We have a customer, a young company about to ship its first products, whose people still push plastic caps onto small sleeves by hand at a bench. They need a small hand-fed rotary indexing machine: the operator puts in a sleeve and a cap, the machine presses them together and delivers the pair. I expect us to sell two a year. It's a mid-priced machine: spend on what keeps it accurate, not on looks. We're a special-machine shop with mills and lathes. There's no money for patterns or moulds, and our tumbler takes nothing longer than 300 mm.

Sleeves have a 5 mm bore and are up to 10 mm high. Caps are 11 to 20 mm across with a 2 mm crown, and a pair weighs up to 50 g. Pressing takes up to 90 N. The cap creeps back over the next half minute, so it needs another push of at least 30 N before it leaves. A full cycle may take 3.5 s. The machine must notice a missing cap or one that isn't home. Finished pairs fall into the customer's own box, 300 wide, 400 deep and 220 high, slid under the table from the front right.

The worktop has to line up with their benches at 800 mm. Floor space is 1.4 m wide by 1.1 m deep with everything shut, and the machine may weigh 180 kg. They have 400 V three-phase, with 250 W to spare, and air at 6 bar. It runs one shift a day in a dry workshop. People will lean on the top (500 N) and slap the stop button (200 N). Hands work close to the tools, so nothing may push on one with more than 150 N. They'll plug in their own two-channel foot pedal (M12, four poles). Work to EN 60204-1 and EN ISO 13850.

---

**What the caps and hands ask for**

Two limits pull against each other: 90 N to press a cap, and no more than 150 N on a hand. At 6 bar, less 10 % for friction, a 12 mm cylinder gives 61 N, a 16 mm one 0.54 × 201 mm² = 109 N, and a 20 mm one 170 N. At line pressure only the 16 mm bore fits.

One shift at 3 s a cycle is about 2.4 million steps in 2,000 hours. The dial's drive therefore has to roll rather than strike a stop.

**Layout: hands in front, machinery behind and below**

| Choice | Taken | Rejected, and why |
|---|---|---|
| Nests | 24 on a 128 mm radius | 12: between unloading and pressing lie 60°, which leaves one loading place, not three |
| Dial drive | Globoidal cam, bought as a set with its turret | Air-driven ratchet: stops on a pawl that wears. Servo: enough torque, but needs homing and a safe drive |
| Stations | All on one bridge from the rear | A post for each: three alignments to the dial, and posts among the hands |
| Cabinet | Behind the table | Beside the table: 1,100 + 300 = 1,400 mm, with no room left for cables |

The dial lies flush in the worktop and steps clockwise. The press stands over the front nest. The left head pushes again 5 and 11 steps later, roughly 15 and 33 s. The right head lifts the pair off 60° before the press.

**Turning the dial, and letting it slip**

With full nests the dial has about 0.05 kg m². A 15° step takes 0.45 s, so the peak acceleration is 2π × 0.262 / 0.446² = 8.3 rad/s² and the torque under 0.5 N m. A 90 W brake motor with a 25:1 worm turns the cam at 56 rpm and has far more than that. An overload clutch between shaft and dial lets go at 6 N m. That is 47 N at the pins, and 6 / 0.055 = 109 N at the inner ends of the radial fingers, 55 mm from the axis. At 8 N m it would be 145 N there, which leaves too little for a clutch's scatter.

The cam's rib stands between two rollers through 210° of dwell and locks the dial. Switch and brake need 20 to 47° to stop the cam, so a flag with a 100° lobe leaves it at rest well inside the dwell.

The turret shaft runs in tapered bearings 32005 and 32008, the camshaft in two 32004. Eccentric covers move the cam 0.2 mm either way to take up play.

**Three stations**

- **Press.** A 16 × 50 cylinder drives a ram on a 15 mm ball guide. Cylinder and punch are 18 mm apart, which puts 2 N m on the guide. The cylinder's eye floats, so the guide alone aligns the punch. It comes down on 2 bar, 46 N with the ram's weight, and gets 6 bar only within 6 mm of the pin. An anvil 0.05 mm under the dial takes the force; without it, 109 N × 128 mm = 14 N m would tilt the dial on its clutch.
- **Left head.** One 16 × 25 cylinder moves a stainless beam with two sprung tips. Each spring gives 4.4 N/mm × 8 mm = 35 N on a cap, near or far. If a cap jams the far tip, 109 N × 191 mm = 21 N m reaches the 12 mm guide, which is good for about 36 N m. At the near tip's spring pocket the beam then sees 109 N × 181 mm / 240 mm³ = 82 MPa. No anvil stands under this head, so such a jam also puts 109 N × 128 mm = 14 N m on the clutch's bearing, which is to be tested.
- **Right head.** An 8 mm suction cup, 7 mm inside its lip, lifts with 0.08 N/mm² × 38 mm² = 3 N, six times a 50 g pair. An 11 mm one would lift with 6 N, but its rim is 11.2 mm across, too wide for an 11 mm cap. The pickup's barb is turned to 5.4 mm to suit. A 16 × 60 cylinder carries the pair over a slot, and it slides down a 25° acetal chute.

A plunger gauge reads the pressed height. Two laser sensors look past the pin, the nest sensor 4 mm beside its axis and the rear one 4.7 mm. On an 11 mm cap that leaves the rear one's 1 mm spot 5.5 − 4.7 − 0.5 = 0.3 mm inside the edge. The rear one looks 15 mm above the dial: over a 13 mm sleeve top and a 14 mm finger, where only a cap can be, so it notices a missing one. At that height the nest sensor would pass a cap still high after its second push. It therefore stands on a 4 mm plate and looks at 19 mm, 1 mm over the 18 mm top of a home cap.

**Table and frame**

The base plate is 12.7 mm aluminium, about 24 kg. In steel of that thickness it would add 46 kg and bring the machine to about 200 kg. The 6.35 mm worktop is weakest along the rear edge, between blocks 1,014 mm apart: 500 × 1,014 / 4 on a strip 167 mm deep gives 113 MPa, even without the panels under its edges. The bridge is 20 mm thick and bends about 0.03 mm under the press. The press pulls 195 mm in front of its middle, and that twist adds about 0.04 mm at the punch.

**Two a year: cut from stock**

| Pieces | Material | Process, and what it asks |
|---|---|---|
| Frame | S235 tube, 35 × 3 | Sawn, welded, painted; gussets drilled after welding |
| Base plate, worktop, carrier | 6061-T6 | Laser-cut, drilled in a jig; too long for the tumbler, so edges are broken on the router |
| Indexer housing and lid, bridge, dial, sensor plate, most station blocks | 6061-T6 | Milled; seats that must agree come from one set-up |
| Apron panels, brackets, button stand | 5052-H32 | Laser-cut, bent where needed; blanks over 300 mm have their edges broken on the router too |
| Tray rails, chute | Acetal | Milled from plate |
| Camshaft, output shaft | C45 | Turned, seats ground |
| Dial hub, bearing covers, press column, flag | C45, blackened | Turned or milled |
| Beam, slide plate, fingers, pickup | Stainless 303 | Milled or turned |
| Punch, tips, anvil | Tool steel O1 | Turned, hardened, ground |
| Nest bushes | Brass | Turned; hardened pins are bought |

Bought: cam set, gearmotor, clutch, bearings, guides, cylinders, valves, sensors, enclosures and switchgear. In a dry workshop bare aluminium and blackened steel are enough.

**Air and wires**

Air passes a service unit under the left side, then two twin valve blocks beside the bridge. Check valves hold raised tools up when the stop vents the air. Most sensor leads run in slotted ducts to two distributors behind the side panels, and multicore cables go on to the cabinet. The pedal's two channels go to the safety relay, and a cycle runs only while it is held.

**Building it, and getting back in**

1. Weld the frame and bolt on the base plate with its posts.
2. Build the indexer on its carrier and raise it from below on a lifting table; dowels locate it.
3. Fit clutch and dial, then chute, panels and worktop.
4. Build the stations on the bridge and set it on its posts. Centre the punch over a locked nest, then ream the bridge's two dowel holes.
5. Add valves, button box, air unit and cabinet; close the side panels last.

The side panels are the hatches for the wiring. The punch comes out after two set screws. The indexer is worse: about 25 kg come down with the carrier after the hub screw and six M8 screws, and the dial has to be held up meanwhile. Before a screw is loosened, a lifting table must take the carrier on blocks that leave the six heads free, and two bars across the worktop the dial, tied to its fingers on either side of the hub screw.

**Check against the brief**

| Target | Verdict |
|---|---|
| Sleeves and caps, 50 g | A 5 mm bore is 0.2 mm loose on the 4.8 mm pin, and a 10 mm sleeve ends 3 mm under the pin's top. A 20 mm cap clears the fingers by 1 mm; on an 11 mm cap the suction cup's 8 mm rim leaves 1.5 mm all round, and it lifts six times a pair; its grip is to be tested |
| Press 90 N, second push 30 N | Press 109 N, but only within 6 mm of the pin; whether 46 N brings every cap that far is to be tested. Second push 35 N by calculation; the springs' tolerance and the beam's give could take most of the margin, so it is to be tested |
| Cycle 3.5 s | 0.4 + 1.07 + 0.5 + 0.4 + 0.6 = 2.97 s; to be tested |
| Notice missing or high caps | The rear sensor notices a missing cap, and the nest sensor one still high after its second push; whether the rear one always finds an 11 mm cap, and how little too high the nest sensor can see, are to be tested |
| Customer's box | Fits: 994 mm between the legs, 621 mm under the front rail. The front 20 mm of the outlet lies over the frame's front rail; where parts land is to be tested |
| Worktop at 800 mm | Met: its top is drawn at 800 mm, on levelling feet |
| 1.4 × 1.1 m | About 1.25 × 0.96 m, which leaves 150 mm for the mains plug and its cable, to be tested; the open cabinet door needs another metre behind |
| 180 kg | Met by estimate: 155 kg |
| 250 W | About 150 W motor input and 65 W controls, plus the brake coil; to be tested |
| One shift, dry workshop | Life to be tested, first of all that of the motor and its brake at 1,200 starts an hour |
| Lean 500 N | Met on the worktop: 113 MPa, where 6061-T6 yields at about 240; on the dial, which lies flush in it, to be tested. At its rim 500 N × 142 mm = 71 N m reaches the clutch's bearing: its maker must confirm that load, or the dial needs rests under its rim |
| Slap 200 N | 75 MPa in the stand for a slap at mid-width, against a yield of about 160; the stop button sits to one side, so the twist is to be tested, as is the bought box |
| 150 N on a hand | About 120 N under press or left head with their weight, 109 N at the fingers and in the transfer's way; clutch setting to be tested |
| Foot pedal | Met: four-pole M12 socket in the apron |
| EN 60204-1, EN ISO 13850 | To be tested |
| Mid price | Not costed |

The main weakness is the open front. The outer loading nests lie only 33 mm, centre to centre, from those under the press and the right head. Safety there rests on low force and the held pedal, and a 5 mm punch nose still hurts at 46 N: keeping a finger safe under it is missed. So the punch must get a guard ring that runs ahead of it and stops the stroke on a finger; its lead, its cost in cycle time and whether the heads need one too have to be worked out.

The model that follows doesn't have this ring yet, and must not be released without it.

design.py (build123d, millimetres) builds the pieces and their assembly, and ends with product, the parts list, where each made piece names the folder of its shop programs. Part 1 of 5:

FILE: design.py
"""Rotary indexing assembly machine: a flush dial with 24 nests on a globoidal cam indexer, and three pneumatic stations on a bridge."""

import math
from collections import defaultdict, namedtuple
from contextlib import contextmanager
from functools import cache
from itertools import product as combinations
from typing import NamedTuple

from build123d import *


# ------------------------------------------------------------------ kinds of size

UP, DOWN, LEFTWARD, RIGHTWARD, FRONT, REAR = (0, 0, 1), (0, 0, -1), (-1, 0, 0), (1, 0, 0), (0, -1, 0), (0, 1, 0)
PITCH = {3: 0.5, 4: 0.7, 5: 0.8, 6: 1, 8: 1.25, 10: 1.5, 12: 1.75}  # ISO 261
CLEARANCE = {3: 3.4, 4: 4.5, 5: 5.5, 6: 6.6, 8: 9}  # ISO 273
COUNTERBORE = {3: 6.5, 4: 8, 5: 10, 6: 11, 8: 15}  # DIN 974
FLAT_HEAD = 2.24  # ISO 10642: head over shank
TIGHT = 0.03  # of a turned shank in a reamed hole
ROOT = 0.6  # at the shoulders of hardened pieces
SHIM_T = 0.5  # what is left of a 1 mm peel shim, on average

# Beside a round dowel or a spigot stands a diamond pin. Its two lands clock the piece, and the holes' distance may be out by 0.075 (6) or 0.1 (8).
# Its shank is wider than its head, so the piece that it locates shuts it in.
DIAMOND_PINS = {6: (8, 9, 8), 8: (10, 10, 10)}  # for each hole: the shank's diameter and length, and the head's length
DIAMOND_TIGHT = 0.02  # r6 in H7
DIAMOND_UNDER, DIAMOND_LAND, DIAMOND_ANGLE = 0.04, 1.5, 60  # the head under its hole, a land's width, the angle between the flats

Extent = namedtuple("Extent", "x y z")  # each a pair, low and high
Fold = namedtuple("Fold", "t r width legs angles")  # bent sheet: straight legs, and the angles between them
Guide = namedtuple("Guide", "size rail_high length first pitch wide high long holes thread")
AirCylinder = namedtuple("AirCylinder", "bore stroke outer")
Bearing = namedtuple("Bearing", "bore outer width")


class Screws(NamedTuple):
    """A set of like screws or dowels. The points lie where the two pieces meet, out is the way to the heads, and grip is the length under a head."""

    head: str
    m: float
    length: float
    grip: float
    frame: Location
    points: list
    out: tuple
    diamond: bool = False  # the last of these dowels is a diamond pin

    @property
    def piece(self):
        return f"Dowel {self.m}x{self.length}" if self.head == "dowel" else f"{self.head.title()} screw M{self.m}x{self.length}"

    def seen_from(self, frame):
        """The points and the way out, in another frame."""
        change = frame.inverse() * self.frame
        return [point(change, p) for p in self.points], direction(change, self.out)


def point(frame, p):
    return (frame * Pos(*p)).position


def direction(frame, way):
    return point(frame, way) - frame.position


def facing(origin, normal, x_dir=None):
    """A place whose z axis is the normal."""
    return Plane(origin=origin, x_dir=x_dir, z_dir=normal).location


def pair(half):
    return (-half, half)


def span(sizes):
    return sizes[1] - sizes[0]


def middle(sizes):
    return (sizes[0] + sizes[1]) / 2


def grid(*axes):
    """All points with these coordinates; each is one number or several."""
    return list(combinations(*(a if isinstance(a, (tuple, list, range)) else (a,) for a in axes)))


def polar(radius, angle, z=0):
    return (radius * math.cos(math.radians(angle)), radius * math.sin(math.radians(angle)), z)


def bolt_circle(d, count, z=0, start=0):
    return [polar(d / 2, start + 360 * k / count, z) for k in range(count)]


def legs(fold):
    """The frame of each leg of a bent sheet: on its underside, at its start, with y along it."""
    frames = [Location()]
    for length, angle in zip(fold.legs, fold.angles):
        pivot = fold.t + fold.r if angle > 0 else -fold.r
        frames.append(frames[-1] * Pos(0, length, pivot) * Rot(X=angle) * Pos(Z=-pivot))
    return frames


def guide_holes(guide):
    return [guide.first + k * guide.pitch for k in range(4)]


def barrel_length(cylinder):
    return cylinder.stroke + CYLINDER_DEAD_LENGTH


# ------------------------------------------------------------------ table

WIDTH, DEPTH, HEIGHT = 1100, 650, 800
WORKTOP_T, APRON_H, BASE_T, SHEET_T = 6.35, 125, 12.7, 3.04
TABLE = Pos(Z=HEIGHT)  # on the worktop
DECK = TABLE * Pos(Z=-WORKTOP_T - APRON_H)  # on the base plate
UNDERSIDE = DECK * Pos(Z=-BASE_T)  # on the frame

TUBE, TUBE_WALL, TUBE_R = 35, 3, 4
FRAME_X, FRAME_Y = 497, (50, 615)  # inner faces of the top rails
LEG_L, LOW_RAIL_Z = 620, 124
LEG_PLACES = grid(pair(FRAME_X + TUBE / 2), (FRAME_Y[0] - TUBE / 2, FRAME_Y[1] + TUBE / 2))
TOP_RAIL_Z = UNDERSIDE.position.Z - TUBE / 2
FOOT_PLATE_T, FOOT_THREAD = 9.53, 12
VENT_D, VENT_Z = 4, (100, 400)
GUSSET, GUSSET_T, GUSSET_HOLE = 80, 7.94, 30
SLEEVE, SLEEVE_HOLE = (14, TUBE - TUBE_WALL + 1), 14.5  # lets a bolt clamp a tube's far wall alone
GUSSET_PLACES = [UNDERSIDE * Pos(x, y) * Rot(Z=turn) for x, y, turn in ((-FRAME_X, FRAME_Y[0], 0), (FRAME_X, FRAME_Y[0], 90), (FRAME_X, FRAME_Y[1], 180), (-FRAME_X, FRAME_Y[1], 270))]
BASE_SCREWS = [Screws("flat", 6, 20, BASE_T, at, [(GUSSET_HOLE, GUSSET_HOLE, 0)], UP) for at in GUSSET_PLACES]

SPACER = 40
SPACER_X, SPACER_Y = WIDTH / 2 - SHEET_T - SPACER / 2, (SHEET_T + SPACER / 2, 355, 623)
JAMB_X = (195, SPACER_X - SPACER)
SPACER_PLACES = {
    name: DECK * Pos(x, y) * Rot(Z=turn)
    for name, x, y, turn in (
        ("front left", -SPACER_X, SPACER_Y[0], 0), ("middle left", -SPACER_X, SPACER_Y[1], 0), ("rear left", -SPACER_X, SPACER_Y[2], 270),
        ("front right", SPACER_X, SPACER_Y[0], 90), ("middle right", SPACER_X, SPACER_Y[1], 90), ("rear right", SPACER_X, SPACER_Y[2], 180),
        ("left jamb", JAMB_X[0], SPACER_Y[0], 0), ("right jamb", JAMB_X[1], SPACER_Y[0], 0),
    )
}
PANEL_HOLE_Z = (12, APRON_H - 12)
SPACER_FOOT_SCREWS = [Screws("flat", 6, 25, BASE_T, at, [(0, 0, 0)], DOWN) for at in SPACER_PLACES.values()]
WORKTOP_SCREWS = [Screws("flat", 5, 16, WORKTOP_T, at, [(-10, -10, APRON_H), (10, 10, APRON_H)], UP) for at in SPACER_PLACES.values()]
WORKTOP_POST_D, WORKTOP_POSTS = 20, grid(pair(205), (338, 397))  # beside the dial's opening
WORKTOP_POST_FOOT_SCREWS = Screws("flat", 6, 25, BASE_T, DECK, [(x, y, 0) for x, y in WORKTOP_POSTS], DOWN)
WORKTOP_POST_SCREWS = Screws("flat", 5, 16, WORKTOP_T, DECK, [(x, y, APRON_H) for x, y in WORKTOP_POSTS], UP)


def panel_screws(spacer, out, grip=SHEET_T):
    centre = SPACER_PLACES[spacer].position + Vector(out) * (SPACER / 2)
    return Screws("button", 5, 10, grip, DECK, grid(centre.X, centre.Y, PANEL_HOLE_Z), out)


PANEL_Z = (0.3, APRON_H - 0.3)
LONG_PANEL = Extent((-WIDTH / 2, 204), (0, SHEET_T), PANEL_Z)
SHORT_PANEL = Extent((478, WIDTH / 2), (0, SHEET_T), PANEL_Z)
SIDE_PANEL = Extent((-WIDTH / 2, SHEET_T - WIDTH / 2), (SHEET_T + 0.4, SPACER_Y[2] + SPACER / 2 - 0.4), PANEL_Z)
REAR_PANEL = Extent(pair(WIDTH / 2), (SPACER_Y[2] + SPACER / 2, SPACER_Y[2] + SPACER / 2 + SHEET_T), PANEL_Z)
LONG_PANEL_SCREWS = [panel_screws(spacer, FRONT) for spacer in ("front left", "left jamb")]
SHORT_PANEL_SCREWS = [panel_screws(spacer, FRONT) for spacer in ("right jamb", "front right")]
LEFT_PANEL_SCREWS = [panel_screws(f"{row} left", LEFTWARD) for row in ("front", "middle", "rear")]
RIGHT_PANEL_SCREWS = [panel_screws(f"{row} right", RIGHTWARD) for row in ("front", "middle", "rear")]
REAR_PANEL_SCREWS = [panel_screws(f"rear {side}", REAR) for side in ("left", "right")]

Counter = namedtuple("Counter", "x z bezel case screws rows")
PRESET_COUNTER = Counter(-449, 62, (60, 75), (50, 50), 32, (13, -2))
TOTAL_COUNTER = Counter(-389.5, 79.5, (58, 40), (50, 22), 16, (-3,))
COUNTER_BEZEL_T, COUNTER_DEPTH = 4, 80
COUNTER_PLACES = {c: DECK * facing((c.x, 0, c.z), FRONT, RIGHTWARD) for c in (PRESET_COUNTER, TOTAL_COUNTER)}
COUNTER_SCREWS = [Screws("button", 3, 8, COUNTER_BEZEL_T, at, grid(0, pair(c.screws), 0), UP) for c, at in COUNTER_PLACES.items()]
SPARE_HOLES, SPARE_HOLE_D = grid(-491, 0, (49, 62, 75)), 4
SOCKET, SOCKET_NOTCH = DECK * Pos(141, 24), (28, 27)
SOCKET_SCREWS = Screws("button", 4, 12, 4, SOCKET, grid(pair(19), 0, 0), UP)

OUTLET_CUTOUT = [(232, 80), (232, 105), (255, 125), (350, 30), (282, 30)]  # finished parts fall through it into the user's box

# ------------------------------------------------------------------ dial

# The dial steps clockwise. The operator drops a sleeve from one tray loosely over a pin, and sets a cap from the other on it. The press drives
# the cap over the sleeve until its crown lies on the pin; the left head's two sprung tips push it home again as it settles; the rear sensor
# sees that the cap is there, and the nest sensor that it is home; the right head lifts the pair, which is still loose on the pin, and drops it into the chute.

DIAL_Y, DIAL_D, DIAL_T, DIAL_GAP = 340, 284, 12, 1
DIAL = TABLE * Pos(Y=DIAL_Y)
NESTS, NEST_R = 24, 128
STEP = 360 / NESTS
NEST_PLACES = [DIAL * Pos(*p) for p in bolt_circle(2 * NEST_R, NESTS)]
BUSH_D, BUSH_FLANGE = 8, (13, 3)
NEST_PIN, NEST_BORE, NEST_TOP, NEST_VENT = (4.8, 24), 4.78, 16, 3  # 0.2 loose in a sleeve, and 0.01 to 0.03 tight in its bush; it stands on the floor there, and is driven out through the vent
TOOL_TIP_Z, CROWN_T = NEST_TOP + 0.5, 2  # the tools meet a cap's crown 1.5 before their strokes end, and never touch an empty pin
FINGER, FINGER_FOOT, FINGER_LIFT, FINGER_BEVEL = Extent((55, 117), pair(5), (0, 14)), 22, 6, 1.5
FINGER_PLACES = [DIAL * Rot(Z=STEP * k) for k in range(1, NESTS, 2)]
FINGER_SCREWS = [Screws("cap", 4, 20, 9.6, at, [(66, 0, 0)], UP) for at in FINGER_PLACES]
FINGER_DOWELS = [Screws("dowel", 4, 24, FINGER.z[1], at, [(111, 0, 0)], UP) for at in FINGER_PLACES]
HUB_SPIGOT, HUB_FLANGE, HUB_CAP_D = 50, 100, 42
HUB_Z = (-26, -DIAL_T, 0)  # foot, dial seat, top
DIAL_SCREWS = Screws("cap", 6, 16, 5.6, DIAL, bolt_circle(80, 6, -DIAL_T), UP)
DIAL_DOWEL = Screws("dowel", 6, 20, 11, DIAL, [polar(40, 30, -DIAL_T)], UP, diamond=True)

# The dial sits on an overload clutch. A step asks 0.5 N m of it. At 6 N m, which is 47 N at the pins, its balls leave their seats and the ring
# drops into the range of the switch under it. The dial then turns freely by hand, either way, and catches again in its one place.
CLUTCH_TORQUE, CLUTCH_RING_DROP = 6, 1.5
CLUTCH_BORE, CLUTCH_KEY, CLUTCH_Z = 30, (8, 7, 40), (-82, -23)  # DIN 6885 A
CLUTCH_FLANGE, CLUTCH_PILOT, CLUTCH_RING_D, CLUTCH_RING_Z = (88, 22), 50, 110, (-56, -53)
CLUTCH_SCREWS = Screws("cap", 5, 16, 8.6, DIAL, bolt_circle(64, 6, HUB_Z[0], 15), UP)
CLUTCH_DOWEL = Screws("dowel", 6, 20, 11, DIAL, [polar(32, 105, HUB_Z[0])], UP, diamond=True)
SHAFT_TOP_Z = CLUTCH_Z[1] - 2
HUB_SCREW = Screws("flat", 8, 40, -SHAFT_TOP_Z, DIAL, [(0, 0, SHAFT_TOP_Z)], UP)
CLUTCH_SWITCH_R, CLUTCH_SWITCH_GAP, CLUTCH_SWITCH_SIZE = 49, 0.7, (8, 30)  # its nuts set the gap under the dropped ring
CLUTCH_SWITCH = DIAL * facing((0, CLUTCH_SWITCH_R, CLUTCH_RING_Z[0] - CLUTCH_RING_DROP - CLUTCH_SWITCH_GAP), DOWN)  # on its sensing face
CLUTCH_BRACKET = Fold(SHEET_T, 4, 36, (28, 46, 26), (90, -90))
CLUTCH_BRACKET_PLACE = DECK * Pos(0, CLUTCH_SWITCH.position.Y + 55) * Rot(Z=180)
CLUTCH_BRACKET_SCREWS = Screws("button", 4, 10, SHEET_T, CLUTCH_BRACKET_PLACE, grid(pair(10), 10, 0), UP)
CLUTCH_SWITCH_SEAT = facing((0, CLUTCH_SWITCH.position.Y, (CLUTCH_BRACKET_PLACE * legs(CLUTCH_BRACKET)[2]).position.Z), DOWN)

ANVIL, ANVIL_SPIGOT, ANVIL_GAP = (24, 12), (10, 10), 0.05  # the gap is set under the dial's lowest nest
ANVIL_SHIM_T = 1  # peeled from 2, so it sets the anvil 1 up or down
ANVIL_POST_D, ANVIL_POST_L = 30, WORKTOP_T + APRON_H - DIAL_T - ANVIL_GAP - ANVIL[1] - ANVIL_SHIM_T
ANVIL_POST = DECK * Pos(0, DIAL_Y - NEST_R, ANVIL_SHIM_T)
ANVIL_SCREW = Screws("flat", 8, 25, BASE_T, ANVIL_POST, [(0, 0, -ANVIL_SHIM_T)], DOWN)

# ------------------------------------------------------------------ carrier and cam indexer

HANG, CARRIER_T = 141, 19.05
INDEXER = UNDERSIDE * Pos(0, DIAL_Y, -HANG)  # on the carrier, under the dial's axis
CARRIER_HALF = [(60, -192), (195, 20), (195, 200)]
HANGER = Extent(pair(54), (-192, -172), (0, HANG))
CARRIER_POST_D, CARRIER_POSTS = 22, grid(pair(70), -146) + grid(pair(165), 178)
HANGER_SPOTS = grid(pair(26), middle(HANGER.y))
CARRIER_SCREWS = Screws("cap", 8, 25, 10.5, INDEXER, [(x, y, 0) for x, y in HANGER_SPOTS + CARRIER_POSTS], DOWN)
HANGER_SCREWS = Screws("flat", 8, 25, BASE_T, INDEXER, [(x, y, HANG) for x, y in HANGER_SPOTS + CARRIER_POSTS], UP)
CARRIER_DOWELS = Screws("dowel", 8, 28, 18, INDEXER, grid(pair(44), middle(HANGER.y), 0), DOWN, diamond=True)
HANGER_DOWELS = CARRIER_DOWELS._replace(grip=12, frame=INDEXER * Pos(Z=HANG), out=UP)
SHAFT_WAY_D = 70

CENTRES, CAM_Z = 90, 52
CAM = INDEXER * Pos(0, CENTRES, CAM_Z) * Rot(Y=90)  # z along the camshaft, to the right
HOUSING, HOUSING_R = Extent(pair(73), (-80, 148), (0, 98)), 10
TURRET_ROOM, CAM_ROOM, CAM_ROOM_R = (66, 22), Extent(pair(48), (44, 134), (9, HOUSING.z[1])), 17  # radius and floor
LOWER_BEARING, UPPER_BEARING, CAM_BEARING = Bearing(25, 47, 15), Bearing(40, 68, 19), Bearing(20, 42, 15)  # 32005 X, 32008 X, 32004 X
SEAT_OVER, SEAT_UNDER = 0.015, 0.03  # m5 under the cones, N7 round the cups
CAGE_ROOM = {LOWER_BEARING: (40, 3), UPPER_BEARING: (60, 4), CAM_BEARING: (36, 3)}  # DIN 5418: bore and depth of the shoulder behind each cup
OUTPUT_SEAL, CAM_SEAL = Bearing(40, 55, 7), Bearing(18, 30, 7)  # DIN 3760
LID_Z, LID_T, LID_BOSS = HOUSING.z[1] + SHIM_T, 12, (90, 33)  # the shim under the lid sets the output bearings' preload
HOUSING_SCREWS = Screws("cap", 8, 25, 10.5, INDEXER, grid(pair(62), (-64, 136), 0), DOWN)
HOUSING_DOWELS = Screws("dowel", 8, 28, 18, INDEXER, grid(pair(62), 25, 0), DOWN, diamond=True)
LID_SCREWS = Screws("cap", 6, 25, LID_T + SHIM_T, INDEXER, grid(pair(63), (-66, 42, 136), HOUSING.z[1]) + grid(0, (-73, 141), HOUSING.z[1]), UP)
LID_DOWELS = Screws("dowel", 6, 20, 11, INDEXER, [(-50, -68, HOUSING.z[1]), (40, 141, HOUSING.z[1])], UP, diamond=True)
PLUG_THREAD, PLUG_RING = (10, 1), Bearing(10.2, 14, 1)  # DIN 908 and DIN 7603
OIL_PLUGS = grid(0, HOUSING.y[1], (17, 72))  # drain, and filler at the level of 0.6 litres of grade 460
TURRET, ROLLER = Bearing(50, 110, 16), (10, 7)
TURRET_FLANGE = (84, 12)
TURRET_SCREWS = Screws("cap", 6, 25, TURRET_FLANGE[1], INDEXER, bolt_circle(68, 6, CAM_Z + TURRET.width / 2), UP)
TURRET_DOWEL = Screws("dowel", 6, 20, 11, INDEXER, [polar(34, 30, CAM_Z + TURRET.width / 2)], UP, diamond=True)
CAM_BORE, CAM_HALF, INDEX_ANGLE = 32, 29, 150
CAM_KEY, DRIVE_KEY, DRIVE_KEY_Z = (10, 8, 40), (5, 5, 36), -140  # DIN 6885 A
LOCK_NUT, LOCK_THREAD, TAB_WASHER_T = Bearing(30, 45, 7), 1.5, 1.25  # KM 6 and MB 6
TAB, TAB_R, TAB_SLOT = 5, 12.5, (5.4, 4, 31)  # the washer's inner tab, and its way through the thread
CAM_THREAD_Z, CAM_RELIEF_D = (26, 29, 40), 27.7  # relief, start, end
CAM_BEARING_Z, CAM_SHOULDER_D, CAMSHAFT_END_D, CAMSHAFT_Z = 55, 28, 14, (-168, 115)

# The bearing covers are eccentric. Turned together in their slots, they move the cam 0.2 either way, until its tapered rib bears on both rollers
# without play. Their shims set the cam bearings' preload; a layer more on one side and less on the other times the nests by 0.05.
COVER_SPIGOT, COVER_FLANGE, COVER_OFFSET, COVER_SWING = 62, (90, 9), 0.8, 15
COVER_Z = (CAM_BEARING_Z - 1, HOUSING.x[1] + SHIM_T, HOUSING.x[1] + SHIM_T + COVER_FLANGE[1])  # spigot's end, flange, face
COVER_CIRCLE, COVER_WASHER, SPANNER_HOLE = 76, Bearing(6.4, 12, 1.6), (5, 5)  # ISO 7089; for a pin spanner
COVER_RING, COVER_GROOVE_Z = (59, 2), (65, 68)
COVER_PLACES = [CAM * Rot(X=turn) * Pos(X=COVER_OFFSET) for turn in (0, 180)]
COVER_SCREWS = [Screws("cap", 6, 25, SHIM_T + COVER_FLANGE[1] + COVER_WASHER.width, at, bolt_circle(COVER_CIRCLE, 4, HOUSING.x[1], 45), UP) for at in COVER_PLACES]

# Two tapped holes behind each cup take screws that push it out; short set screws with sealant close them.
LOWER_CUP_PLUGS = Screws("set", 4, 5, 5, INDEXER, grid(pair(21), 0, TURRET_ROOM[1] - LOWER_BEARING.width - 1), DOWN)
UPPER_CUP_PLUGS = Screws("set", 4, 5, 5, INDEXER, grid(pair(31.5), 0, LID_Z + LID_BOSS[1] - 6), UP)
CAM_CUP_PLUGS = [Screws("set", 4, 5, 5, at, grid(-COVER_OFFSET, pair(18.7), COVER_Z[2] - 6), UP) for at in COVER_PLACES]

# The cam turns at 56 rpm: a step takes 0.45 s and the dwell 0.62. Switch, PLC, starter and brake need 0.06 to 0.14 s, or 20 to 47 degrees, to stop
# it. The flag's lobe is 100 degrees wide in a dwell of 210, so the cam comes to rest with the switch made and over 100 degrees of dwell left.
MOTOR_RPM, WORM_RATIO, WORM_CENTRES = 1400, 25, 30
GEARBOX = Extent((-171, -108), (CENTRES - 40, CENTRES + 40), (CAM_Z - 40, CAM_Z + 57))
MOTOR = INDEXER * facing((middle(GEARBOX.x), CENTRES - 55, CAM_Z + WORM_CENTRES), FRONT, RIGHTWARD)  # on its flange, z along it
MOTOR_D, MOTOR_L, BRAKE_L = 110, 135, 60  # frame 56
TORQUE_PLATE = Extent((GEARBOX.x[0] - 12, GEARBOX.x[0]), (CENTRES - 42, CENTRES + 42), (0, CAM_Z + 42))
GEARBOX_SCREWS = Screws("cap", 6, 20, span(TORQUE_PLATE.x), CAM, bolt_circle(65, 4, GEARBOX.x[0], 45), DOWN)
TORQUE_SCREWS = Screws("cap", 6, 20, 10, INDEXER, grid(middle(TORQUE_PLATE.x), (CENTRES - 34, CENTRES + 34), 0), DOWN)
FLAG_Z, FLAG_HUB, FLAG_R, FLAG_LOBE = (103, 113), 15, 26, 100
FLAG_GUARD, FLAG_ROOM = Extent((92, 123), (CENTRES - 35, CENTRES + 42), (0, CAM_Z + 35)), (2 * FLAG_R + 6, 25)
FLAG_GUARD_SCREWS = Screws("cap", 6, 20, 10, INDEXER, grid(middle(FLAG_GUARD.x), (CENTRES - 24, CENTRES + 24), 0), DOWN)
FLAG_SWITCH = INDEXER * facing((middle(FLAG_Z), CENTRES + FLAG_R + 2, CAM_Z), REAR)  # on its sensing face
FLAG_SWITCH_SIZE = (12, 55)

# ------------------------------------------------------------------ cylinders and guides

GUIDE_15 = Guide(15, 10, 160, 20, 40, 32, 16, 59, 25, 4)  # MGN15H
GUIDE_12 = Guide(12, 8, 95, 10, 25, 27, 13, 45, 20, 3.5)  # MGN12H
RAIL_BORE_DEPTH = 4.5
PRESS_CYLINDER, LEFT_CYLINDER, RIGHT_CYLINDER, TRANSFER_CYLINDER = AirCylinder(16, 50, 18), AirCylinder(16, 25, 18), AirCylinder(12, 25, 14), AirCylinder(16, 60, 18)
CYLINDER_DEAD_LENGTH, CYLINDER_CAP, PISTON_L, PORT_Z, EYE_Z, EYE_W = 50, (20, 14), 14, 7, 10, 12
NOSE, NOSE_PITCH, ROD_D, ROD_OUT, ROD_THREAD = (16, 17), 1.5, 6, 38, 16  # ISO 6432
NOSE_HOLE_D, NOSE_WALL, NOSE_NUT_ROOM = 16.5, 12, 32  # a cylinder is turned until its ports are clear, and then locked by its nut
PORT_THREAD, HOSE_D, MAIN_HOSE_D = 3.5, 4, 8
SWITCH_Z = 24
COUPLING, COUPLING_STUD, COUPLING_DEPTH = (14, 25), 10, 8  # each rod is turned in or out to set its tool, and held by a lock nut


def rail_screws(guide, frame):
    return Screws("cap", 3, guide.rail_high + 2, guide.rail_high - RAIL_BORE_DEPTH, frame, grid(guide_holes(guide), 0, 0), UP)


def block_screws(guide, frame, length):
    return Screws("cap", 3, length, length - guide.thread + 0.6, frame, grid(pair(guide.holes / 2), pair(guide.holes / 2), guide.high), UP)


# ------------------------------------------------------------------ central press

PRESS = DIAL * Pos(*polar(NEST_R, 270))
PRESS_OUT = 20  # of the stroke
RAM = Extent(pair(31), (12, 24), (84, 184))
TOOL_FRAME = Extent(RAM.x, (-10, RAM.y[0]), RAM.z)
WINDOW, WINDOW_R = Extent(pair(14), TOOL_FRAME.y, (96, 174)), 3.5  # round corners
TOOL_HOLDER = Extent(pair(13.9), TOOL_FRAME.y, (WINDOW.z[0] + 0.1, 137))
THRUST_BLOCK = Extent(TOOL_HOLDER.x, TOOL_FRAME.y, (TOOL_HOLDER.z[1], WINDOW.z[1] - 0.05))
BACK_PLATE = Extent((-47, 37), (RAM.y[1] + GUIDE_15.high, 55), (78, 358))
PRESS_RAIL = PRESS * facing((0, BACK_PLATE.y[0], 82), FRONT, UP)
PRESS_BLOCK = PRESS_RAIL * Pos(X=63)
PRESS_RAIL_SCREWS, PRESS_BLOCK_SCREWS = rail_screws(GUIDE_15, PRESS_RAIL), block_screws(GUIDE_15, PRESS_BLOCK, 12)
TOOL_FRAME_SCREWS = Screws("cap", 4, 25, 17.6, PRESS, grid(pair(22.5), RAM.y[0], (93, 134, 175)), FRONT)
TOOL_HOLDER_SCREW = Screws("cap", 4, 25, 17.6, PRESS, [(0, RAM.y[0], 129)], FRONT)
TOOL_SHANK, TOOL_FIT = 6, 0.015
PUNCH_SHANK_L, PUNCH_BODY, PUNCH_NOSE_D = 25, (10, 36), 5
PUNCH_TIP_Z = TOOL_TIP_Z + PRESS_CYLINDER.stroke - PRESS_OUT
PUNCH_SET_SCREWS = Screws("set", 5, 6, 6, PRESS, grid(0, -TOOL_SHANK / 2, (103, 116)), FRONT)
HOLDER_SLIT = Extent((TOOL_HOLDER.x[0], 0), (TOOL_HOLDER.y[0], TOOL_HOLDER.y[0] + 1), (115.2, 116.8))
RAM_TOP_SCREW = Screws("button", 4, 8, 0, PRESS, [(12, middle(RAM.y), RAM.z[1])], UP)
THRUST_SET_SCREW = Screws("set", 4, 16, 16, PRESS, [(THRUST_BLOCK.x[1], 0, 155)], RIGHTWARD)
PRESS_BARREL = PRESS * Pos(0, middle(RAM.y), 230)
PIVOT_SHOULDER, PIVOT_THREAD, PIVOT_HEAD, PIVOT_FIT = (6, 16), (5, 9.5), (10, 4.5), 0.02  # shoulder screw after ISO 7379
EYE_PLAY = 0.5  # on each side: the eye swings and slides on the shoulder, so the ram's guide alone aligns the cylinder
EYE_MOUNT, EYE_BOSS = Extent(pair(24), (32, BACK_PLATE.y[0]), (283, 350)), Extent(pair(8), (middle(RAM.y) + EYE_W / 2 + EYE_PLAY, 32), (332, 350))
PIVOT = PRESS_BARREL * facing((0, -EYE_W / 2 - EYE_PLAY, barrel_length(PRESS_CYLINDER) + EYE_Z), FRONT)  # under the screw's head
EYE_MOUNT_SCREWS = Screws("cap", 4, 10, 3.6, PRESS, grid(pair(18), BACK_PLATE.y[0], (296, 328)), FRONT)
SPARE_MOUNT_Z, EYE_MOUNT_HOLES = (254, 270), (3, grid(pair(18), EYE_MOUNT.y[0], (312, 344)))
STOP_POST, STOP_ARM = Extent((RAM.x[0], -18), (RAM.y[1], 34), (140, 248)), Extent((-50, RAM.x[0]), (RAM.y[1], 34), (233, 248))
STOP_SCREWS = Screws("cap", 4, 16, 7.6, PRESS, grid(middle(STOP_POST.x), RAM.y[1], (148, 162)), FRONT)
GAUGE_HOLDER, GAUGE_TAB = Extent((-47, -33), (21, BACK_PLATE.y[0]), (167, 181)), Extent((-47, -33), (35, BACK_PLATE.y[0]), (181, 200))
GAUGE = PRESS * Pos(middle(GAUGE_HOLDER.x), middle(STOP_ARM.y), GAUGE_HOLDER.z[1])
GAUGE_SCREW = Screws("flat", 4, 12, span(GAUGE_TAB.y), PRESS, [(middle(GAUGE_TAB.x), BACK_PLATE.y[0], 192)], FRONT)
GAUGE_BODY, GAUGE_STROKE, GAUGE_GAP, GAUGE_TAPER = (8, 32), 22, 10, 2  # 8 h6 stem, DIN 878
STUD_L, STUD_HEAD = 60, (7, 2.8)  # ISO 4017
GAUGE_SET_SCREW = Screws("set", 4, 4, 4, GAUGE, [(0, -GAUGE_BODY[0] / 2, -span(GAUGE_HOLDER.z) / 2)], FRONT)
PRESS_COLUMN = Extent(pair(25), (BACK_PLATE.y[1], 95), (100, 246))
BACK_PLATE_SCREWS = Screws("cap", 6, 20, 8.4, PRESS, grid(pair(17), BACK_PLATE.y[1], (132, 195)), FRONT)
COLUMN_SCREWS = Screws("cap", 8, 25, 11.4, PRESS, grid(pair(16), (66, 85), PRESS_COLUMN.z[0]), DOWN)
COLUMN_DOWELS = Screws("dowel", 6, 20, 11, PRESS, grid(0, (66, 85), PRESS_COLUMN.z[0]), DOWN, diamond=True)

# ------------------------------------------------------------------ left head

LEFT = DIAL * Pos(*polar(NEST_R, 195)) * Rot(Z=-30)  # y along the chord to the nest six steps away
TIP_Y = (0, NEST_R * math.sqrt(2))
BEAM = Extent(pair(8), (-62, 191), (26, 40))
SLIDE_PLATE = Extent(pair(21), (-59, -47), (BEAM.z[1] - 2, 160))
SLIDE_FOOT = Extent(SLIDE_PLATE.x, (SLIDE_PLATE.y[0], -31), (SLIDE_PLATE.z[0], 54))
LEFT_RAIL = LEFT * facing((0, SLIDE_PLATE.y[1], SLIDE_PLATE.z[1] - GUIDE_12.length), REAR, UP)
LEFT_BLOCK = LEFT_RAIL * Pos(X=72)
LEFT_RAIL_SCREWS, LEFT_BLOCK_SCREWS = rail_screws(GUIDE_12, LEFT_RAIL), block_screws(GUIDE_12, LEFT_BLOCK, 12)
LEFT_FOOT = Extent(pair(25), (SLIDE_PLATE.y[1] + GUIDE_12.high, 30), (100, 120))
LEFT_UPRIGHT = Extent(LEFT_FOOT.x, (LEFT_FOOT.y[0], -22), (LEFT_FOOT.z[1], 160))
LEFT_ROD_Y = -10
LEFT_BARREL = LEFT * Pos(0, LEFT_ROD_Y, LEFT_FOOT.z[1])
LEFT_FOOT_SCREWS = Screws("cap", 5, 25, 14.6, LEFT, grid(pair(16), 18, LEFT_FOOT.z[0]), UP)
LEFT_FOOT_DOWELS = Screws("dowel", 6, 20, 11, LEFT, grid(pair(19), 5, LEFT_FOOT.z[0]), UP, diamond=True)
BEAM_SCREWS = Screws("cap", 5, 16, 6.6, LEFT, grid(0, (-53, -37), SLIDE_PLATE.z[0]), DOWN)

# Each tip slides in the beam against a spring of its own: 29 N at rest, 35 on a cap, 42 at the end of its travel. So the cylinder always ends
# its stroke, and the far tip presses as hard as the near one.
TIPS = {"near tip": LEFT * Pos(Y=TIP_Y[0]), "far tip": LEFT * Pos(Y=TIP_Y[1])}
TIP_D, TIP_PILOT_D, TIP_STEM_D, TIP_PLAY, TIP_TRAVEL = 9, 6.8, 5, 0.04, 3
TIP_CLIP, TIP_GROOVE_W = Bearing(3.2, 7, 0.6), 0.7  # DIN 6799
SPRING_WIRE, SPRING_COILS, SPRING_FREE, SPRING_Z, SPRING_ROOM = 1, 4.5, 17.5, (22, 33), 9.5

# ------------------------------------------------------------------ right head and its transfer

RIGHT = DIAL * Pos(*polar(NEST_R, 330)) * Rot(Z=45)  # the transfer goes out along -y
CARRIAGE, CARRIAGE_BACK = Extent(pair(22), (-14, 20), (42, 92)), Extent(pair(22), (12, 20), (92, 150))
RIGHT_COLUMN = Extent(pair(20), (CARRIAGE.y[1] + GUIDE_12.high, 45), (40, 192))
RIGHT_RAIL = RIGHT * facing((0, RIGHT_COLUMN.y[0], 75), FRONT, UP)
RIGHT_BLOCK = RIGHT_RAIL * Pos(X=43)
RIGHT_RAIL_SCREWS, RIGHT_BLOCK_SCREWS = rail_screws(GUIDE_12, RIGHT_RAIL), block_screws(GUIDE_12, RIGHT_BLOCK, 8)
SHIELD_T, SHIELD_TOP = 4.76, 22
SHIELD_SCREWS = Screws("cap", 4, 12, SHIELD_T, RIGHT, grid(pair(15), CARRIAGE.y[0], (52, 84)), FRONT)
SHIELD_TOP_SCREW = Screws("cap", 4, 10, 0, RIGHT, [(0, CARRIAGE.y[0] - SHIELD_T, 114)], FRONT)
CARRIAGE_SCREW = Screws("cap", 3, 6, 0, RIGHT, [(-12, CARRIAGE_BACK.y[0], 118)], FRONT)
GUIDE_COVER = Extent((RIGHT_COLUMN.x[0] - SHIELD_T, RIGHT_COLUMN.x[0]), (22, RIGHT_COLUMN.y[1]), pair(9))
GUIDE_COVER_PLACES = [RIGHT * Pos(Z=z) for z in (49, 150)]
GUIDE_COVER_SCREWS = [Screws("cap", 3, 10, SHIELD_T, at, [(RIGHT_COLUMN.x[0], middle(RIGHT_COLUMN.y), 0)], LEFTWARD) for at in GUIDE_COVER_PLACES]
SIDE_BLOCK = Extent((-34, RIGHT_COLUMN.x[0]), (28, 47), (80, 105))
SIDE_BLOCK_SCREWS = Screws("cap", 3, 16, 10.6, RIGHT, grid(RIGHT_COLUMN.x[0], middle(RIGHT_COLUMN.y), (86, 99)), LEFTWARD)
TOP_PLATE = Extent(RIGHT_COLUMN.x, (-14, RIGHT_COLUMN.y[1]), (RIGHT_COLUMN.z[1], RIGHT_COLUMN.z[1] + NOSE_WALL))
TOP_PLATE_SCREWS = Screws("cap", 5, 20, span(TOP_PLATE.z), RIGHT, grid(pair(12), middle(RIGHT_COLUMN.y), TOP_PLATE.z[0]), UP)
RIGHT_BARREL = RIGHT * Pos(Z=TOP_PLATE.z[1]) * Rot(Z=-45)
PUSH_ROD_D, PUSH_ROD_L = 10, TOP_PLATE.z[1] - ROD_OUT - RIGHT_CYLINDER.stroke + COUPLING_DEPTH - COUPLING[1] - CARRIAGE.z[1]
PICKUP_D, PICKUP_SPIGOT, PICKUP_BORE, CUP_H = 14, (8, 10), 3, 6
PICKUP_NECK, PICKUP_BARB = (4.4, 2), (5.4, 1.5)
VACUUM_PORT = (CARRIAGE.x[1], 0, 66)
TRANSFER_RAIL = RIGHT * facing((0, 55, 100), UP, REAR)
TRANSFER_BLOCK = TRANSFER_RAIL * Pos(X=95)
TRANSFER_RAIL_SCREWS, TRANSFER_BLOCK_SCREWS = rail_screws(GUIDE_15, TRANSFER_RAIL), block_screws(GUIDE_15, TRANSFER_BLOCK, 12)
SLED, SLED_LUG = Extent(pair(20), (RIGHT_COLUMN.y[1], 175), (116, 128)), Extent((20, 46), (RIGHT_COLUMN.y[1], 57), (116, 128))
SLED_SCREWS = Screws("cap", 5, 16, 6.6, RIGHT, grid(pair(13), SLED.y[0], middle(SLED.z)), FRONT)
TRANSFER_NOSE_Y = SLED_LUG.y[1] + COUPLING[1] - COUPLING_DEPTH + ROD_OUT
NOSE_BLOCK = Extent((23, 49), (TRANSFER_NOSE_Y - NOSE_WALL, TRANSFER_NOSE_Y), (100, 136))
NOSE_BLOCK_SCREWS = Screws("cap", 4, 20, 13.6, RIGHT, grid((29, 43), middle(NOSE_BLOCK.y), NOSE_BLOCK.z[0]), DOWN)
TRANSFER_BARREL = RIGHT * facing((middle(NOSE_BLOCK.x), NOSE_BLOCK.y[1], middle(SLED.z)), REAR, UP)

# Parts drop through a slot that stays open above the chute until there is 40 of headroom. The chute's floor ends short of the outlet by as much
# as a part flies, so that it falls through the middle of the opening.
DROP = RIGHT * Pos(Y=-TRANSFER_CYLINDER.stroke) * Rot(Z=-8)  # -y points at the outlet
DROP_SLOT, DROP_SLOT_R = Extent(pair(15), (-63, 15), pair(WORKTOP_T)), 14
CHUTE, CHUTE_SLOPE = Extent(pair(17), (-146, 25), (-14, 0)), 25
CHUTE_PLACE = DROP * Pos(Z=-19) * Rot(X=CHUTE_SLOPE)
CHEEK_T, CHEEK_R, CHEEK_TOP = 8, 4.5, -WORKTOP_T - 0.5
CHEEK_NOSE, CHEEK_HOLE = ((-149, -44), (-196, -65), (-208, -42)), (CHEEK_T, -186, -41)
CHEEK_PLACES = [DROP * Pos(X=x) for x in (CHUTE.x[0] - CHEEK_T, CHUTE.x[1])]
CHEEK_SCREWS = [Screws("button", 4, 16, CHEEK_T, CHUTE_PLACE, grid(x, (-132, -70, 0), middle(CHUTE.z)), way) for x, way in zip(CHUTE.x, (LEFTWARD, RIGHTWARD))]
CHUTE_BRACKET_PLACE = CHUTE_PLACE * Pos(0, -118, CHUTE.z[0] - SHEET_T)
CHUTE_BRACKET = Fold(SHEET_T, 4, 90, (48, 0, 32), (-90 - CHUTE_SLOPE, 90))
CHUTE_BRACKET = CHUTE_BRACKET._replace(legs=(48, (CHUTE_BRACKET_PLACE * legs(CHUTE_BRACKET)[2]).position.Z - DECK.position.Z, 32))
CHUTE_SCREWS = Screws("button", 4, 10, SHEET_T, CHUTE_BRACKET_PLACE, grid(0, (8, 28), SHEET_T), DOWN)
CHUTE_FOOT_SCREWS = Screws("button", 5, 10, SHEET_T, CHUTE_BRACKET_PLACE * legs(CHUTE_BRACKET)[2], grid(pair(37), 20, 0), UP)

# ------------------------------------------------------------------ bridge and what stands on it

BRIDGE = Extent(pair(256), (315, 500), (80, 100))
BRIDGE_POST = Extent((236, BRIDGE.x[1]), (BRIDGE.y[0], 455), (-WORKTOP_T - APRON_H, BRIDGE.z[0]))  # the right one
POST_PLACES = [TABLE, TABLE * Pos(X=-sum(BRIDGE_POST.x))]
POST_HOLE_Y = (332, 438)
POST_SCREWS = [Screws("flat", 8, 25, BASE_T, at, grid(middle(BRIDGE_POST.x), POST_HOLE_Y, BRIDGE_POST.z[0]), DOWN) for at in POST_PLACES]
BRIDGE_SCREWS = [Screws("cap", 8, 25, 11.4, at, grid(middle(BRIDGE_POST.x), POST_HOLE_Y, BRIDGE.z[0]), UP) for at in POST_PLACES]

# Dowels close the loop from the indexer to the tools. The bridge's two are reamed last, with the punch centred over a locked nest.
POST_DOWELS = [Screws("dowel", 8, 28, 12, at, [(middle(BRIDGE_POST.x), middle(POST_HOLE_Y), BRIDGE_POST.z[0])], DOWN) for at in POST_PLACES]
BRIDGE_DOWELS = [Screws("dowel", 8, 28, 18, at, [(middle(BRIDGE_POST.x), middle(POST_HOLE_Y), BRIDGE.z[0])], UP) for at in POST_PLACES]

LEFT_FACET_Y, RIGHT_FACET = -30, (26, 48)
COUPLING_WAY_D = 18
VALVE_POST = Extent((BRIDGE.x[0] - 16, BRIDGE.x[0]), (335, 415), (4, 242))
VALVE_POST_SCREWS = Screws("cap", 6, 20, 9.4, TABLE, grid(BRIDGE.x[0], 356, (20, 62)), LEFTWARD)
VALVE = Extent((-25, 0), pair(30), (179, 240))
VALVE_PLACES = [TABLE * Pos(VALVE_POST.x[0], middle(VALVE_POST.y)), TABLE * Pos(VALVE_POST.x[1], middle(VALVE_POST.y)) * Rot(Z=180)]
VALVE_SCREWS = [Screws("cap", 4, 35, span(VALVE.x), at, [(0, -20, 228), (0, 20, 191)], LEFTWARD) for at in VALVE_PLACES]
COIL_Z, COIL, COIL_PLUG, COIL_GLAND = (193, 216), (32, 30, 22), (38, 22, 21), (-26, 19, 0)
COIL_PLUGS = [at * Pos(-COIL[0] - 1, VALVE.y[0] - COIL[1] / 2, z) for at in VALVE_PLACES for z in COIL_Z]
COIL_SCREWS = [Screws("cap", 3, 40, 35, at, [(0, 0, 0)], LEFTWARD) for at in COIL_PLUGS]
VALVE_OUTLET_Y, VALVE_INLET_Z, LARGE_PORT = (-21, -7, 7, 21), 213, (13, 1.337, 8)  # G1/4
SILENCER = (18, 44, 8)  # across, mesh, cap
DUCT, LOW_DUCT, DUCT_WALL, DUCT_SLOT = (25, 33, 127), (25, 20, 127), 1.5, (4, 10)  # wide, high, long; slot and pitch
DUCT_PLACES = {
    "right": TABLE * facing((BRIDGE.x[1], 352, 48.5), RIGHTWARD, UP),
    "left": TABLE * facing((VALVE_POST.x[0], 352, 48.5), LEFTWARD, UP),
    "level": TABLE * Pos(160, 402, BRIDGE.z[1]),
}
POST_GAP = 1
OUTLET_WALL = Fold(1.9, 2, APRON_H - 0.6, (34, 0, 85), (45, -45))  # from the right jamb to the right bridge post
OUTLET_WALL_PLACE = DECK * facing((JAMB_X[1] - SPACER / 2, SHEET_T, APRON_H / 2), LEFTWARD, UP)
OUTLET_WALL = OUTLET_WALL._replace(legs=(34, ((OUTLET_WALL_PLACE * legs(OUTLET_WALL)[2]).position.X - OUTLET_WALL.t - BRIDGE.x[1]) * math.sqrt(2), 85))
OUTLET_WALL_SCREWS = panel_screws("right jamb", LEFTWARD, OUTLET_WALL.t)
OUTLET_END_SCREWS = Screws("button", 5, 10, OUTLET_WALL.t, DECK, grid(BRIDGE.x[1], 324, (35, 95)), RIGHTWARD)
DUCT_NOTCHES = [Extent(x, (337, 367), pair(WORKTOP_T)) for x in ((BRIDGE.x[1], 292), (-295, BRIDGE.x[0]))]
SWITCH_BRACKET = Fold(SHEET_T, 4, 33, (26, 61), (90,))
SWITCH_BRACKET_PLACE = TABLE * Pos(-213, 357, BRIDGE.z[1])
SWITCH_BRACKET_SCREWS = Screws("button", 4, 10, SWITCH_BRACKET.t, SWITCH_BRACKET_PLACE, grid(pair(8), 9, 0), UP)
VACUUM_SWITCH = SWITCH_BRACKET_PLACE * legs(SWITCH_BRACKET)[1] * Pos(0, 45, SWITCH_BRACKET.t)
VACUUM_SWITCH_SIZE = (30, 25)
VACUUM_SWITCH_SCREWS = Screws("button", 3, 8, SWITCH_BRACKET.t, VACUUM_SWITCH, [(-10, -10, 0), (10, 10, 0)], DOWN)
EJECTOR, EJECTOR_SIZE = TABLE * Pos(-180, 372, BRIDGE.z[1]), (22, 44, 20)
EJECTOR_SCREWS = Screws("cap", 3, 25, EJECTOR_SIZE[2], EJECTOR, grid(pair(7), 0, 0), UP)
HOOD, HOOD_R = Fold(2.66, 3, 435, (219, 68), (-90,)), 2
HOOD_POST_D, HOOD_POST_L, HOOD_POSTS = 16, 80, [(238, 354), (-165, 444), (30, 484)]
HOOD_PLACE = TABLE * Pos(37.5, 330, BRIDGE.z[1] + HOOD_POST_L)
HOOD_SLOT_W, HOOD_SLOT_PITCH, HOOD_COLUMNS = 4, 9, 47
HOOD_ROWS = ((34, (24, 66, 108, 150, 192)), (22, (21, 49)))  # on each leg: length of a slot, and the rows
HOOD_POST_SCREWS = Screws("cap", 5, 25, 14.6, TABLE, [(x, y, BRIDGE.z[1]) for x, y in HOOD_POSTS], DOWN)
HOOD_SCREWS = Screws("cap", 5, 12, HOOD.t, TABLE, [(x, y, BRIDGE.z[1] + HOOD_POST_L) for x, y in HOOD_POSTS], UP)
TIE_BAND, TIE_HEAD = (1, 2.5), 4.5
TIES = {  # round the hoses and leads of the press and of the right head: the loop, its place and its body
    "Press tie": (15, facing((-22, 261, 1169), (5, -3, 1), (-1, 0, 5)), "frame"), "Head tie": (10, facing((68, 314, 1000), (0, -1, 6), LEFTWARD), "sled")}

# ------------------------------------------------------------------ on the worktop

Rail = namedtuple("Rail", "outline high nose screws nose_screws", defaults=((),))  # nose: where the lower end begins
TRAY_H, NOSE_H, TRAY_EDGE, TRAY_R, TRAY_GRIP = 15, 9, 2, 4, 4.6
TRAY_RAILS = {
    "left front": Rail([(-287, 4), (-160, 4), (-160, 24), (-287, 24)], TRAY_H, None, [(-274, 14), (-171, 14)]),
    "left inner": Rail([(-159, 4), (-136, 4), (-55, 192), (-77, 200)], TRAY_H, 125, [(-137, 28)], [(-81, 162)]),
    "left outer": Rail([(-287, 25), (-266, 25), (-266, 120), (-128, 154), (-90, 202), (-108, 214), (-176, 202), (-252, 156), (-287, 146)], TRAY_H, -128, [(-276.5, 44), (-237, 146)], [(-109, 197), (-121, 175)]),
    "right front": Rail([(143, 3), (291, 3), (291, 23), (143, 23)], TRAY_H, None, [(155, 13), (278, 13)]),
    "right inner": Rail([(118, 4), (142, 4), (58, 198), (36, 190)], TRAY_H, 118, [(120, 28)], [(59, 166)]),
    "right outer": Rail([(266, 24), (289, 24), (289, 52), (186, 172), (104, 210), (66, 196), (84, 152), (168, 146), (262, 42)], TRAY_H, 108, [(274, 50), (170, 162), (123, 190)], [(85, 190), (94, 169)]),
    "guide": Rail([(117, 238), (127, 229), (153, 255), (213, 195), (223, 205), (153, 275)], NOSE_H, None, [(131, 242.5), (208, 210)]),
}
TRAY_SCREWS = {name: Screws("cap", 4, 10, TRAY_GRIP, TABLE, [(x, y, 0) for x, y in (*rail.screws, *rail.nose_screws)], UP) for name, rail in TRAY_RAILS.items()}

# Both sensors look past the pin, the nest sensor 4 beside its axis and the rear one 4.7. The rear one looks 15 above the dial: over fingers and sleeves, where only a cap can be.
# The nest sensor stands on a plate and looks 19 above the dial: 1 over a home cap, where only a high one can be.
EYE_SIZE, EYE_LENS_Z = (22, 24, 20), 15
EYE_SEAT, EYE_PLATE_T = DIAL * Pos(162, -4), 4
NEST_EYE = EYE_SEAT * Pos(Z=EYE_PLATE_T)  # its lens is 11 from the largest cap
REAR_BRACKET = Fold(SHEET_T, 4, 32, (96, 50), (90,))
REAR_BRACKET_PLACE = TABLE * Pos(-215, 424) * Rot(Z=-16.5)
REAR_BRACKET_SCREWS = Screws("cap", 4, 10, SHEET_T, REAR_BRACKET_PLACE, grid((-10, 0, 10), 88, 0), UP)
REAR_EYE = REAR_BRACKET_PLACE * legs(REAR_BRACKET)[1] * Pos(0, 28, SHEET_T) * Rot(Z=180 - 7)  # looks down at the far tip's nest
EYE_SCREWS = [Screws("cap", 3, length, grip, at, grid(2, pair(7), 0), UP) for length, grip, at in ((30, EYE_PLATE_T + EYE_SIZE[2], EYE_SEAT), (25, EYE_SIZE[2], REAR_EYE))]
BLANK_PLATE, BLANK_PLATE_T = [(140, 545), (219, 540), (252, 598), (140, 610)], 6.35
BLANK_PLATE_SCREWS = Screws("flat", 4, 12, BLANK_PLATE_T, TABLE, [(156, 577, 0), (218, 577, 0)], UP)
LEFT_PLATE = Fold(SHEET_T, 4, 110, (36, 163), (90,))
LEFT_PLATE_R, LEFT_PLATE_HOLES = 6, (3.4, grid(41, (90, 105), 0))

LEFT_PLATE_PLACE = TABLE * Pos(-347, 487) * Rot(Z=-18) * Pos(Y=43) * Rot(Z=180)
LEFT_PLATE_SCREWS = Screws("button", 5, 10, SHEET_T, LEFT_PLATE_PLACE, grid(pair(44), 14, 0), UP)
VACUUM_VALVE = LEFT_PLATE_PLACE * legs(LEFT_PLATE)[1] * Pos(12, 120, SHEET_T)
VACUUM_VALVE_SIZE = (72, 30, 22)
VACUUM_VALVE_SCREWS = Screws("cap", 4, 10, SHEET_T, VACUUM_VALVE, grid(pair(29), 0, 0), DOWN)
LEAD_HOLES, LEAD_HOLE_D, VALVE_HOLE = [(-280, 570), (162, 384)], 20, (-280, 441)

STAND = Fold(4.76, 7.5, 175, (47, 85, 188), (90, 25))
STAND_PLACE = TABLE * Pos(420, 432) * Rot(Z=-30) * Pos(Y=59) * Rot(Z=180)
STAND_SCREWS = Screws("button", 5, 12, STAND.t, STAND_PLACE, grid(pair(70), (10, 36), 0), UP)
BOX = STAND_PLACE * legs(STAND)[2] * Pos(4, 98) * Rot(Y=180)  # on the box's floor, z toward the operator
BOX_SIZE, BOX_SEAM, BOX_H, BOX_WALL, BOX_R, BOX_BOSS_Z = (172, 170), 62, 100, 3, 6, 48
BOX_SCREWS = Screws("button", 4, 8, BOX_WALL, BOX, grid(pair(70), pair(68), 0), UP)
BOX_LID_SCREWS = Screws("cap", 5, 40, 33, BOX, grid(0, pair(76), BOX_SEAM), UP)
LID_SCREW_HEAD, BOX_BOSS, BOX_KNOCKOUT = (14, 4.5), 20, (-32, -BOX_SIZE[1] / 2, 32)
BUTTON_HOLE, BUTTON_THREAD, BUTTON_X, BUTTON_Y = 22.5, (22, 1.5), (-62, -25, 25, 62), (54, 4, -45)  # IEC 60947-5-1
BUTTONS = (("stop", "white", "lamp", "lamp"), ("blank", "blank", "blank", "amber"), ("green", "red", "green selector", "blue selector"))
LEGEND_T = 1.5
GLAND_THREAD, GLAND_BORE = (20, 1.5, 12), 10
BOX_GLANDS = [facing((x, -BOX_SIZE[1] / 2, 32), FRONT) for x in (8, 48)]
BUZZER = facing((12, BOX_SIZE[1] / 2, 32), REAR)

# ------------------------------------------------------------------ air supply, distributors and cabinet

AIR_PLATE = [(55, 645), (55, 550), (85, 520), (300, 520), (300, 653), (135, 653), (135, 645)]
AIR_PLATE_T = 6.35
AIR_PLATE_BOLTS = Screws("cap", 8, 50, TUBE_WALL + SLEEVE[1], Location(), grid(-FRAME_X, (155, 270), TOP_RAIL_Z), LEFTWARD)
AIR_UNIT, AIR_MODULE, AIR_MODULES = Pos(-FRAME_X + AIR_PLATE_T, 64, 548), 46, 5  # at the front, against its plate
AIR_UNIT_SCREWS = Screws("cap", 5, 50, 44, AIR_UNIT, grid(0, (10, 218), 14), RIGHTWARD)
AIR_OUTLETS = [facing((x, AIR_MODULES * AIR_MODULE, z), REAR) for x, z in ((12, -11), (34, -11), (23, 11))]
DISTRIBUTOR_SIZE, DISTRIBUTOR_SOCKETS = (50, 150, 20), grid(pair(12), range(-50, 51, 20))
DISTRIBUTORS = {"left": DECK * Pos(-490, 470), "right": DECK * Pos(490, 470)}  # just behind the side panels, which are the apron's hatches
DISTRIBUTOR_SCREWS = [Screws("cap", 4, 25, DISTRIBUTOR_SIZE[2] - 2, at, grid(0, pair(66), 0), UP) for at in DISTRIBUTORS.values()]
GROMMET_HOLE, GROMMETS = 32, {"drive": (-15, 530), "air": (-420, 470), "apron": (90, 100)}

CABINET, CABINET_WALL, CABINET_RIM, DOOR_T = Extent(pair(500), (0, 280), (0, 740)), 1.25, 20, 20
CABINET_PLACE = Pos(0, DEPTH, 50)
CABINET_PLUG, CABINET_PLUGS = (14, 1.5), grid(pair(476), 0, (22, 718))
CABINET_BOLT_X, CABINET_BOLT_HOLE, LARGE_WASHER = 465, 11, Bearing(8.4, 24, 2)  # the wide holes take up the welded frame's error; ISO 7093
CABINET_BOLTS = Screws("cap", 8, 50, TUBE_WALL + SLEEVE[1], Location(), grid(pair(CABINET_BOLT_X), DEPTH, (LOW_RAIL_Z, TOP_RAIL_Z)), FRONT)
DOOR_HINGE, HINGE_Z, KNUCKLE = Pos(CABINET.x[1] + 7, CABINET.y[1] + DOOR_T / 2), (120, 620), (12, 20)
STANDOFF = 20
GEAR_PLATE, GEAR_PLATE_T, GEAR_PLATE_HOLE = (900, 440), 1.9, 7  # ISO 273 coarse, for the scatter of the cabinet's standoffs
GEAR = CABINET_PLACE * facing((0, STANDOFF, 270), REAR, LEFTWARD)  # behind the mounting plate, z toward the door
GEAR_PLATE_SCREWS = Screws("button", 6, 12, GEAR_PLATE_T, GEAR, grid(pair(430), pair(200), 0), UP)
DIN_RAIL, DIN_RAIL_Y = (35, 7.5, 760), {"upper": 130, "lower": -130}  # EN 60715
DIN_RAIL_PLACES = {row: GEAR * Pos(0, y, GEAR_PLATE_T) for row, y in DIN_RAIL_Y.items()}
DIN_RAIL_SCREWS = [Screws("button", 5, 10, 1, at, grid((-360, 0, 360), 0, 0), UP) for at in DIN_RAIL_PLACES.values()]
EARTH_STUD, DECK_STUD, EARTH_THREAD = GEAR * Pos(380, 185, GEAR_PLATE_T), DECK * Pos(140, 520), (5, 8)
WALL_STUD = facing((CABINET.x[1] - CABINET_WALL, 215, 670), LEFTWARD)  # welded to the cabinet
DOOR_STUD = facing((420, CABINET.y[1] + DOOR_T - CABINET_WALL, 670), FRONT)  # welded to the door
CABINET_DUCT, CABINET_DUCT_SLOT, CABINET_DUCT_Y = (60, 60, 760), (8, 20), 0
Device = namedtuple("Device", "row x wide high deep")
DEVICES = {
    "Terminal strip": Device("upper", 0, 260, 60, 48), "PLC": Device("upper", 240, 190, 90, 75), "Safety relay": Device("upper", -200, 45, 100, 110),
    "Motor breaker": Device("lower", 300, 45, 90, 85), "Contactor A": Device("lower", 220, 45, 70, 80), "Contactor B": Device("lower", 160, 45, 70, 80),
    "Motor starter": Device("lower", 80, 45, 100, 110), "Circuit breaker": Device("lower", -80, 36, 84, 70), "Power supply": Device("lower", -160, 55, 125, 110),
}
CABINET_GLANDS = {  # the front ones lie in the open, under the frame's rear rail
    **{name: facing((x, 0, 535), FRONT) for name, x in (("motor", -125), ("left", -70), ("earth", -15), ("right", 40), ("index", middle(FLAG_Z)))},
    **{name: facing((CABINET.x[1], 130, z), RIGHTWARD) for name, z in (("buttons", 560), ("stop", 500), ("apron", 150))},
}
MAIN_SWITCH = facing((CABINET.x[0], 130, 610), LEFTWARD, FRONT)
MAINS_INLET, INLET_FLANGE, INLET_SLEEVE, INLET_HOLE = facing((CABINET.x[0], 190, 490), LEFTWARD, FRONT), (75, 6), (56, 48), 50  # IEC 60309
INLET_SCREWS = Screws("button", 5, 12, INLET_FLANGE[1], CABINET_PLACE * MAINS_INLET, grid(pair(30), pair(30), 0), UP)

# ------------------------------------------------------------------ features

Cut = namedtuple("Cut", "how d depth")  # how: drill, flat, sink, tap, ream or bore; depth from the mouth
Drilling = namedtuple("Drilling", "cuts through lead pitch", defaults=(False, 0, None))


def plain(d, depth):
    return Drilling((Cut("drill", d, depth),), True)


def tapped(m, depth, through=False, pitch=None):
    pitch = pitch or PITCH[m]
    core = round(m - pitch + 0.01, 1)
    return Drilling((Cut("tap", m, depth), Cut("drill", core, depth if through else round(depth + 3 * pitch, 1))), through, 0, pitch)


def reamed(d, depth, through=False):
    return Drilling((Cut("ream", d, depth), Cut("drill", d - (0.5 if d > 13 else 0.2 if through else 0.1), depth if through else depth + 1)), through, 0.3)


def bored(d, depth, *further, through=False):
    """A bored seat with a lead-in, and the reliefs (diameter, depth) behind its shoulder."""
    return Drilling((Cut("bore", d, depth), *(Cut("flat", *relief) for relief in further)), through, 0.8)


@cache
def hole_shape(drilling):
    first = drilling.cuts[0]
    outline, reached = [(0, 0), (first.d / 2 + drilling.lead, 0)], drilling.lead
    for cut in drilling.cuts:
        if cut.how == "sink":
            reached = cut.depth
        elif cut.depth > reached:
            outline += [(cut.d / 2, -reached), (cut.d / 2, -cut.depth)]
            reached = cut.depth
    with BuildPart() as hole:
        turned(list(dict.fromkeys(outline + [(0, -reached)])))
    return hole.part
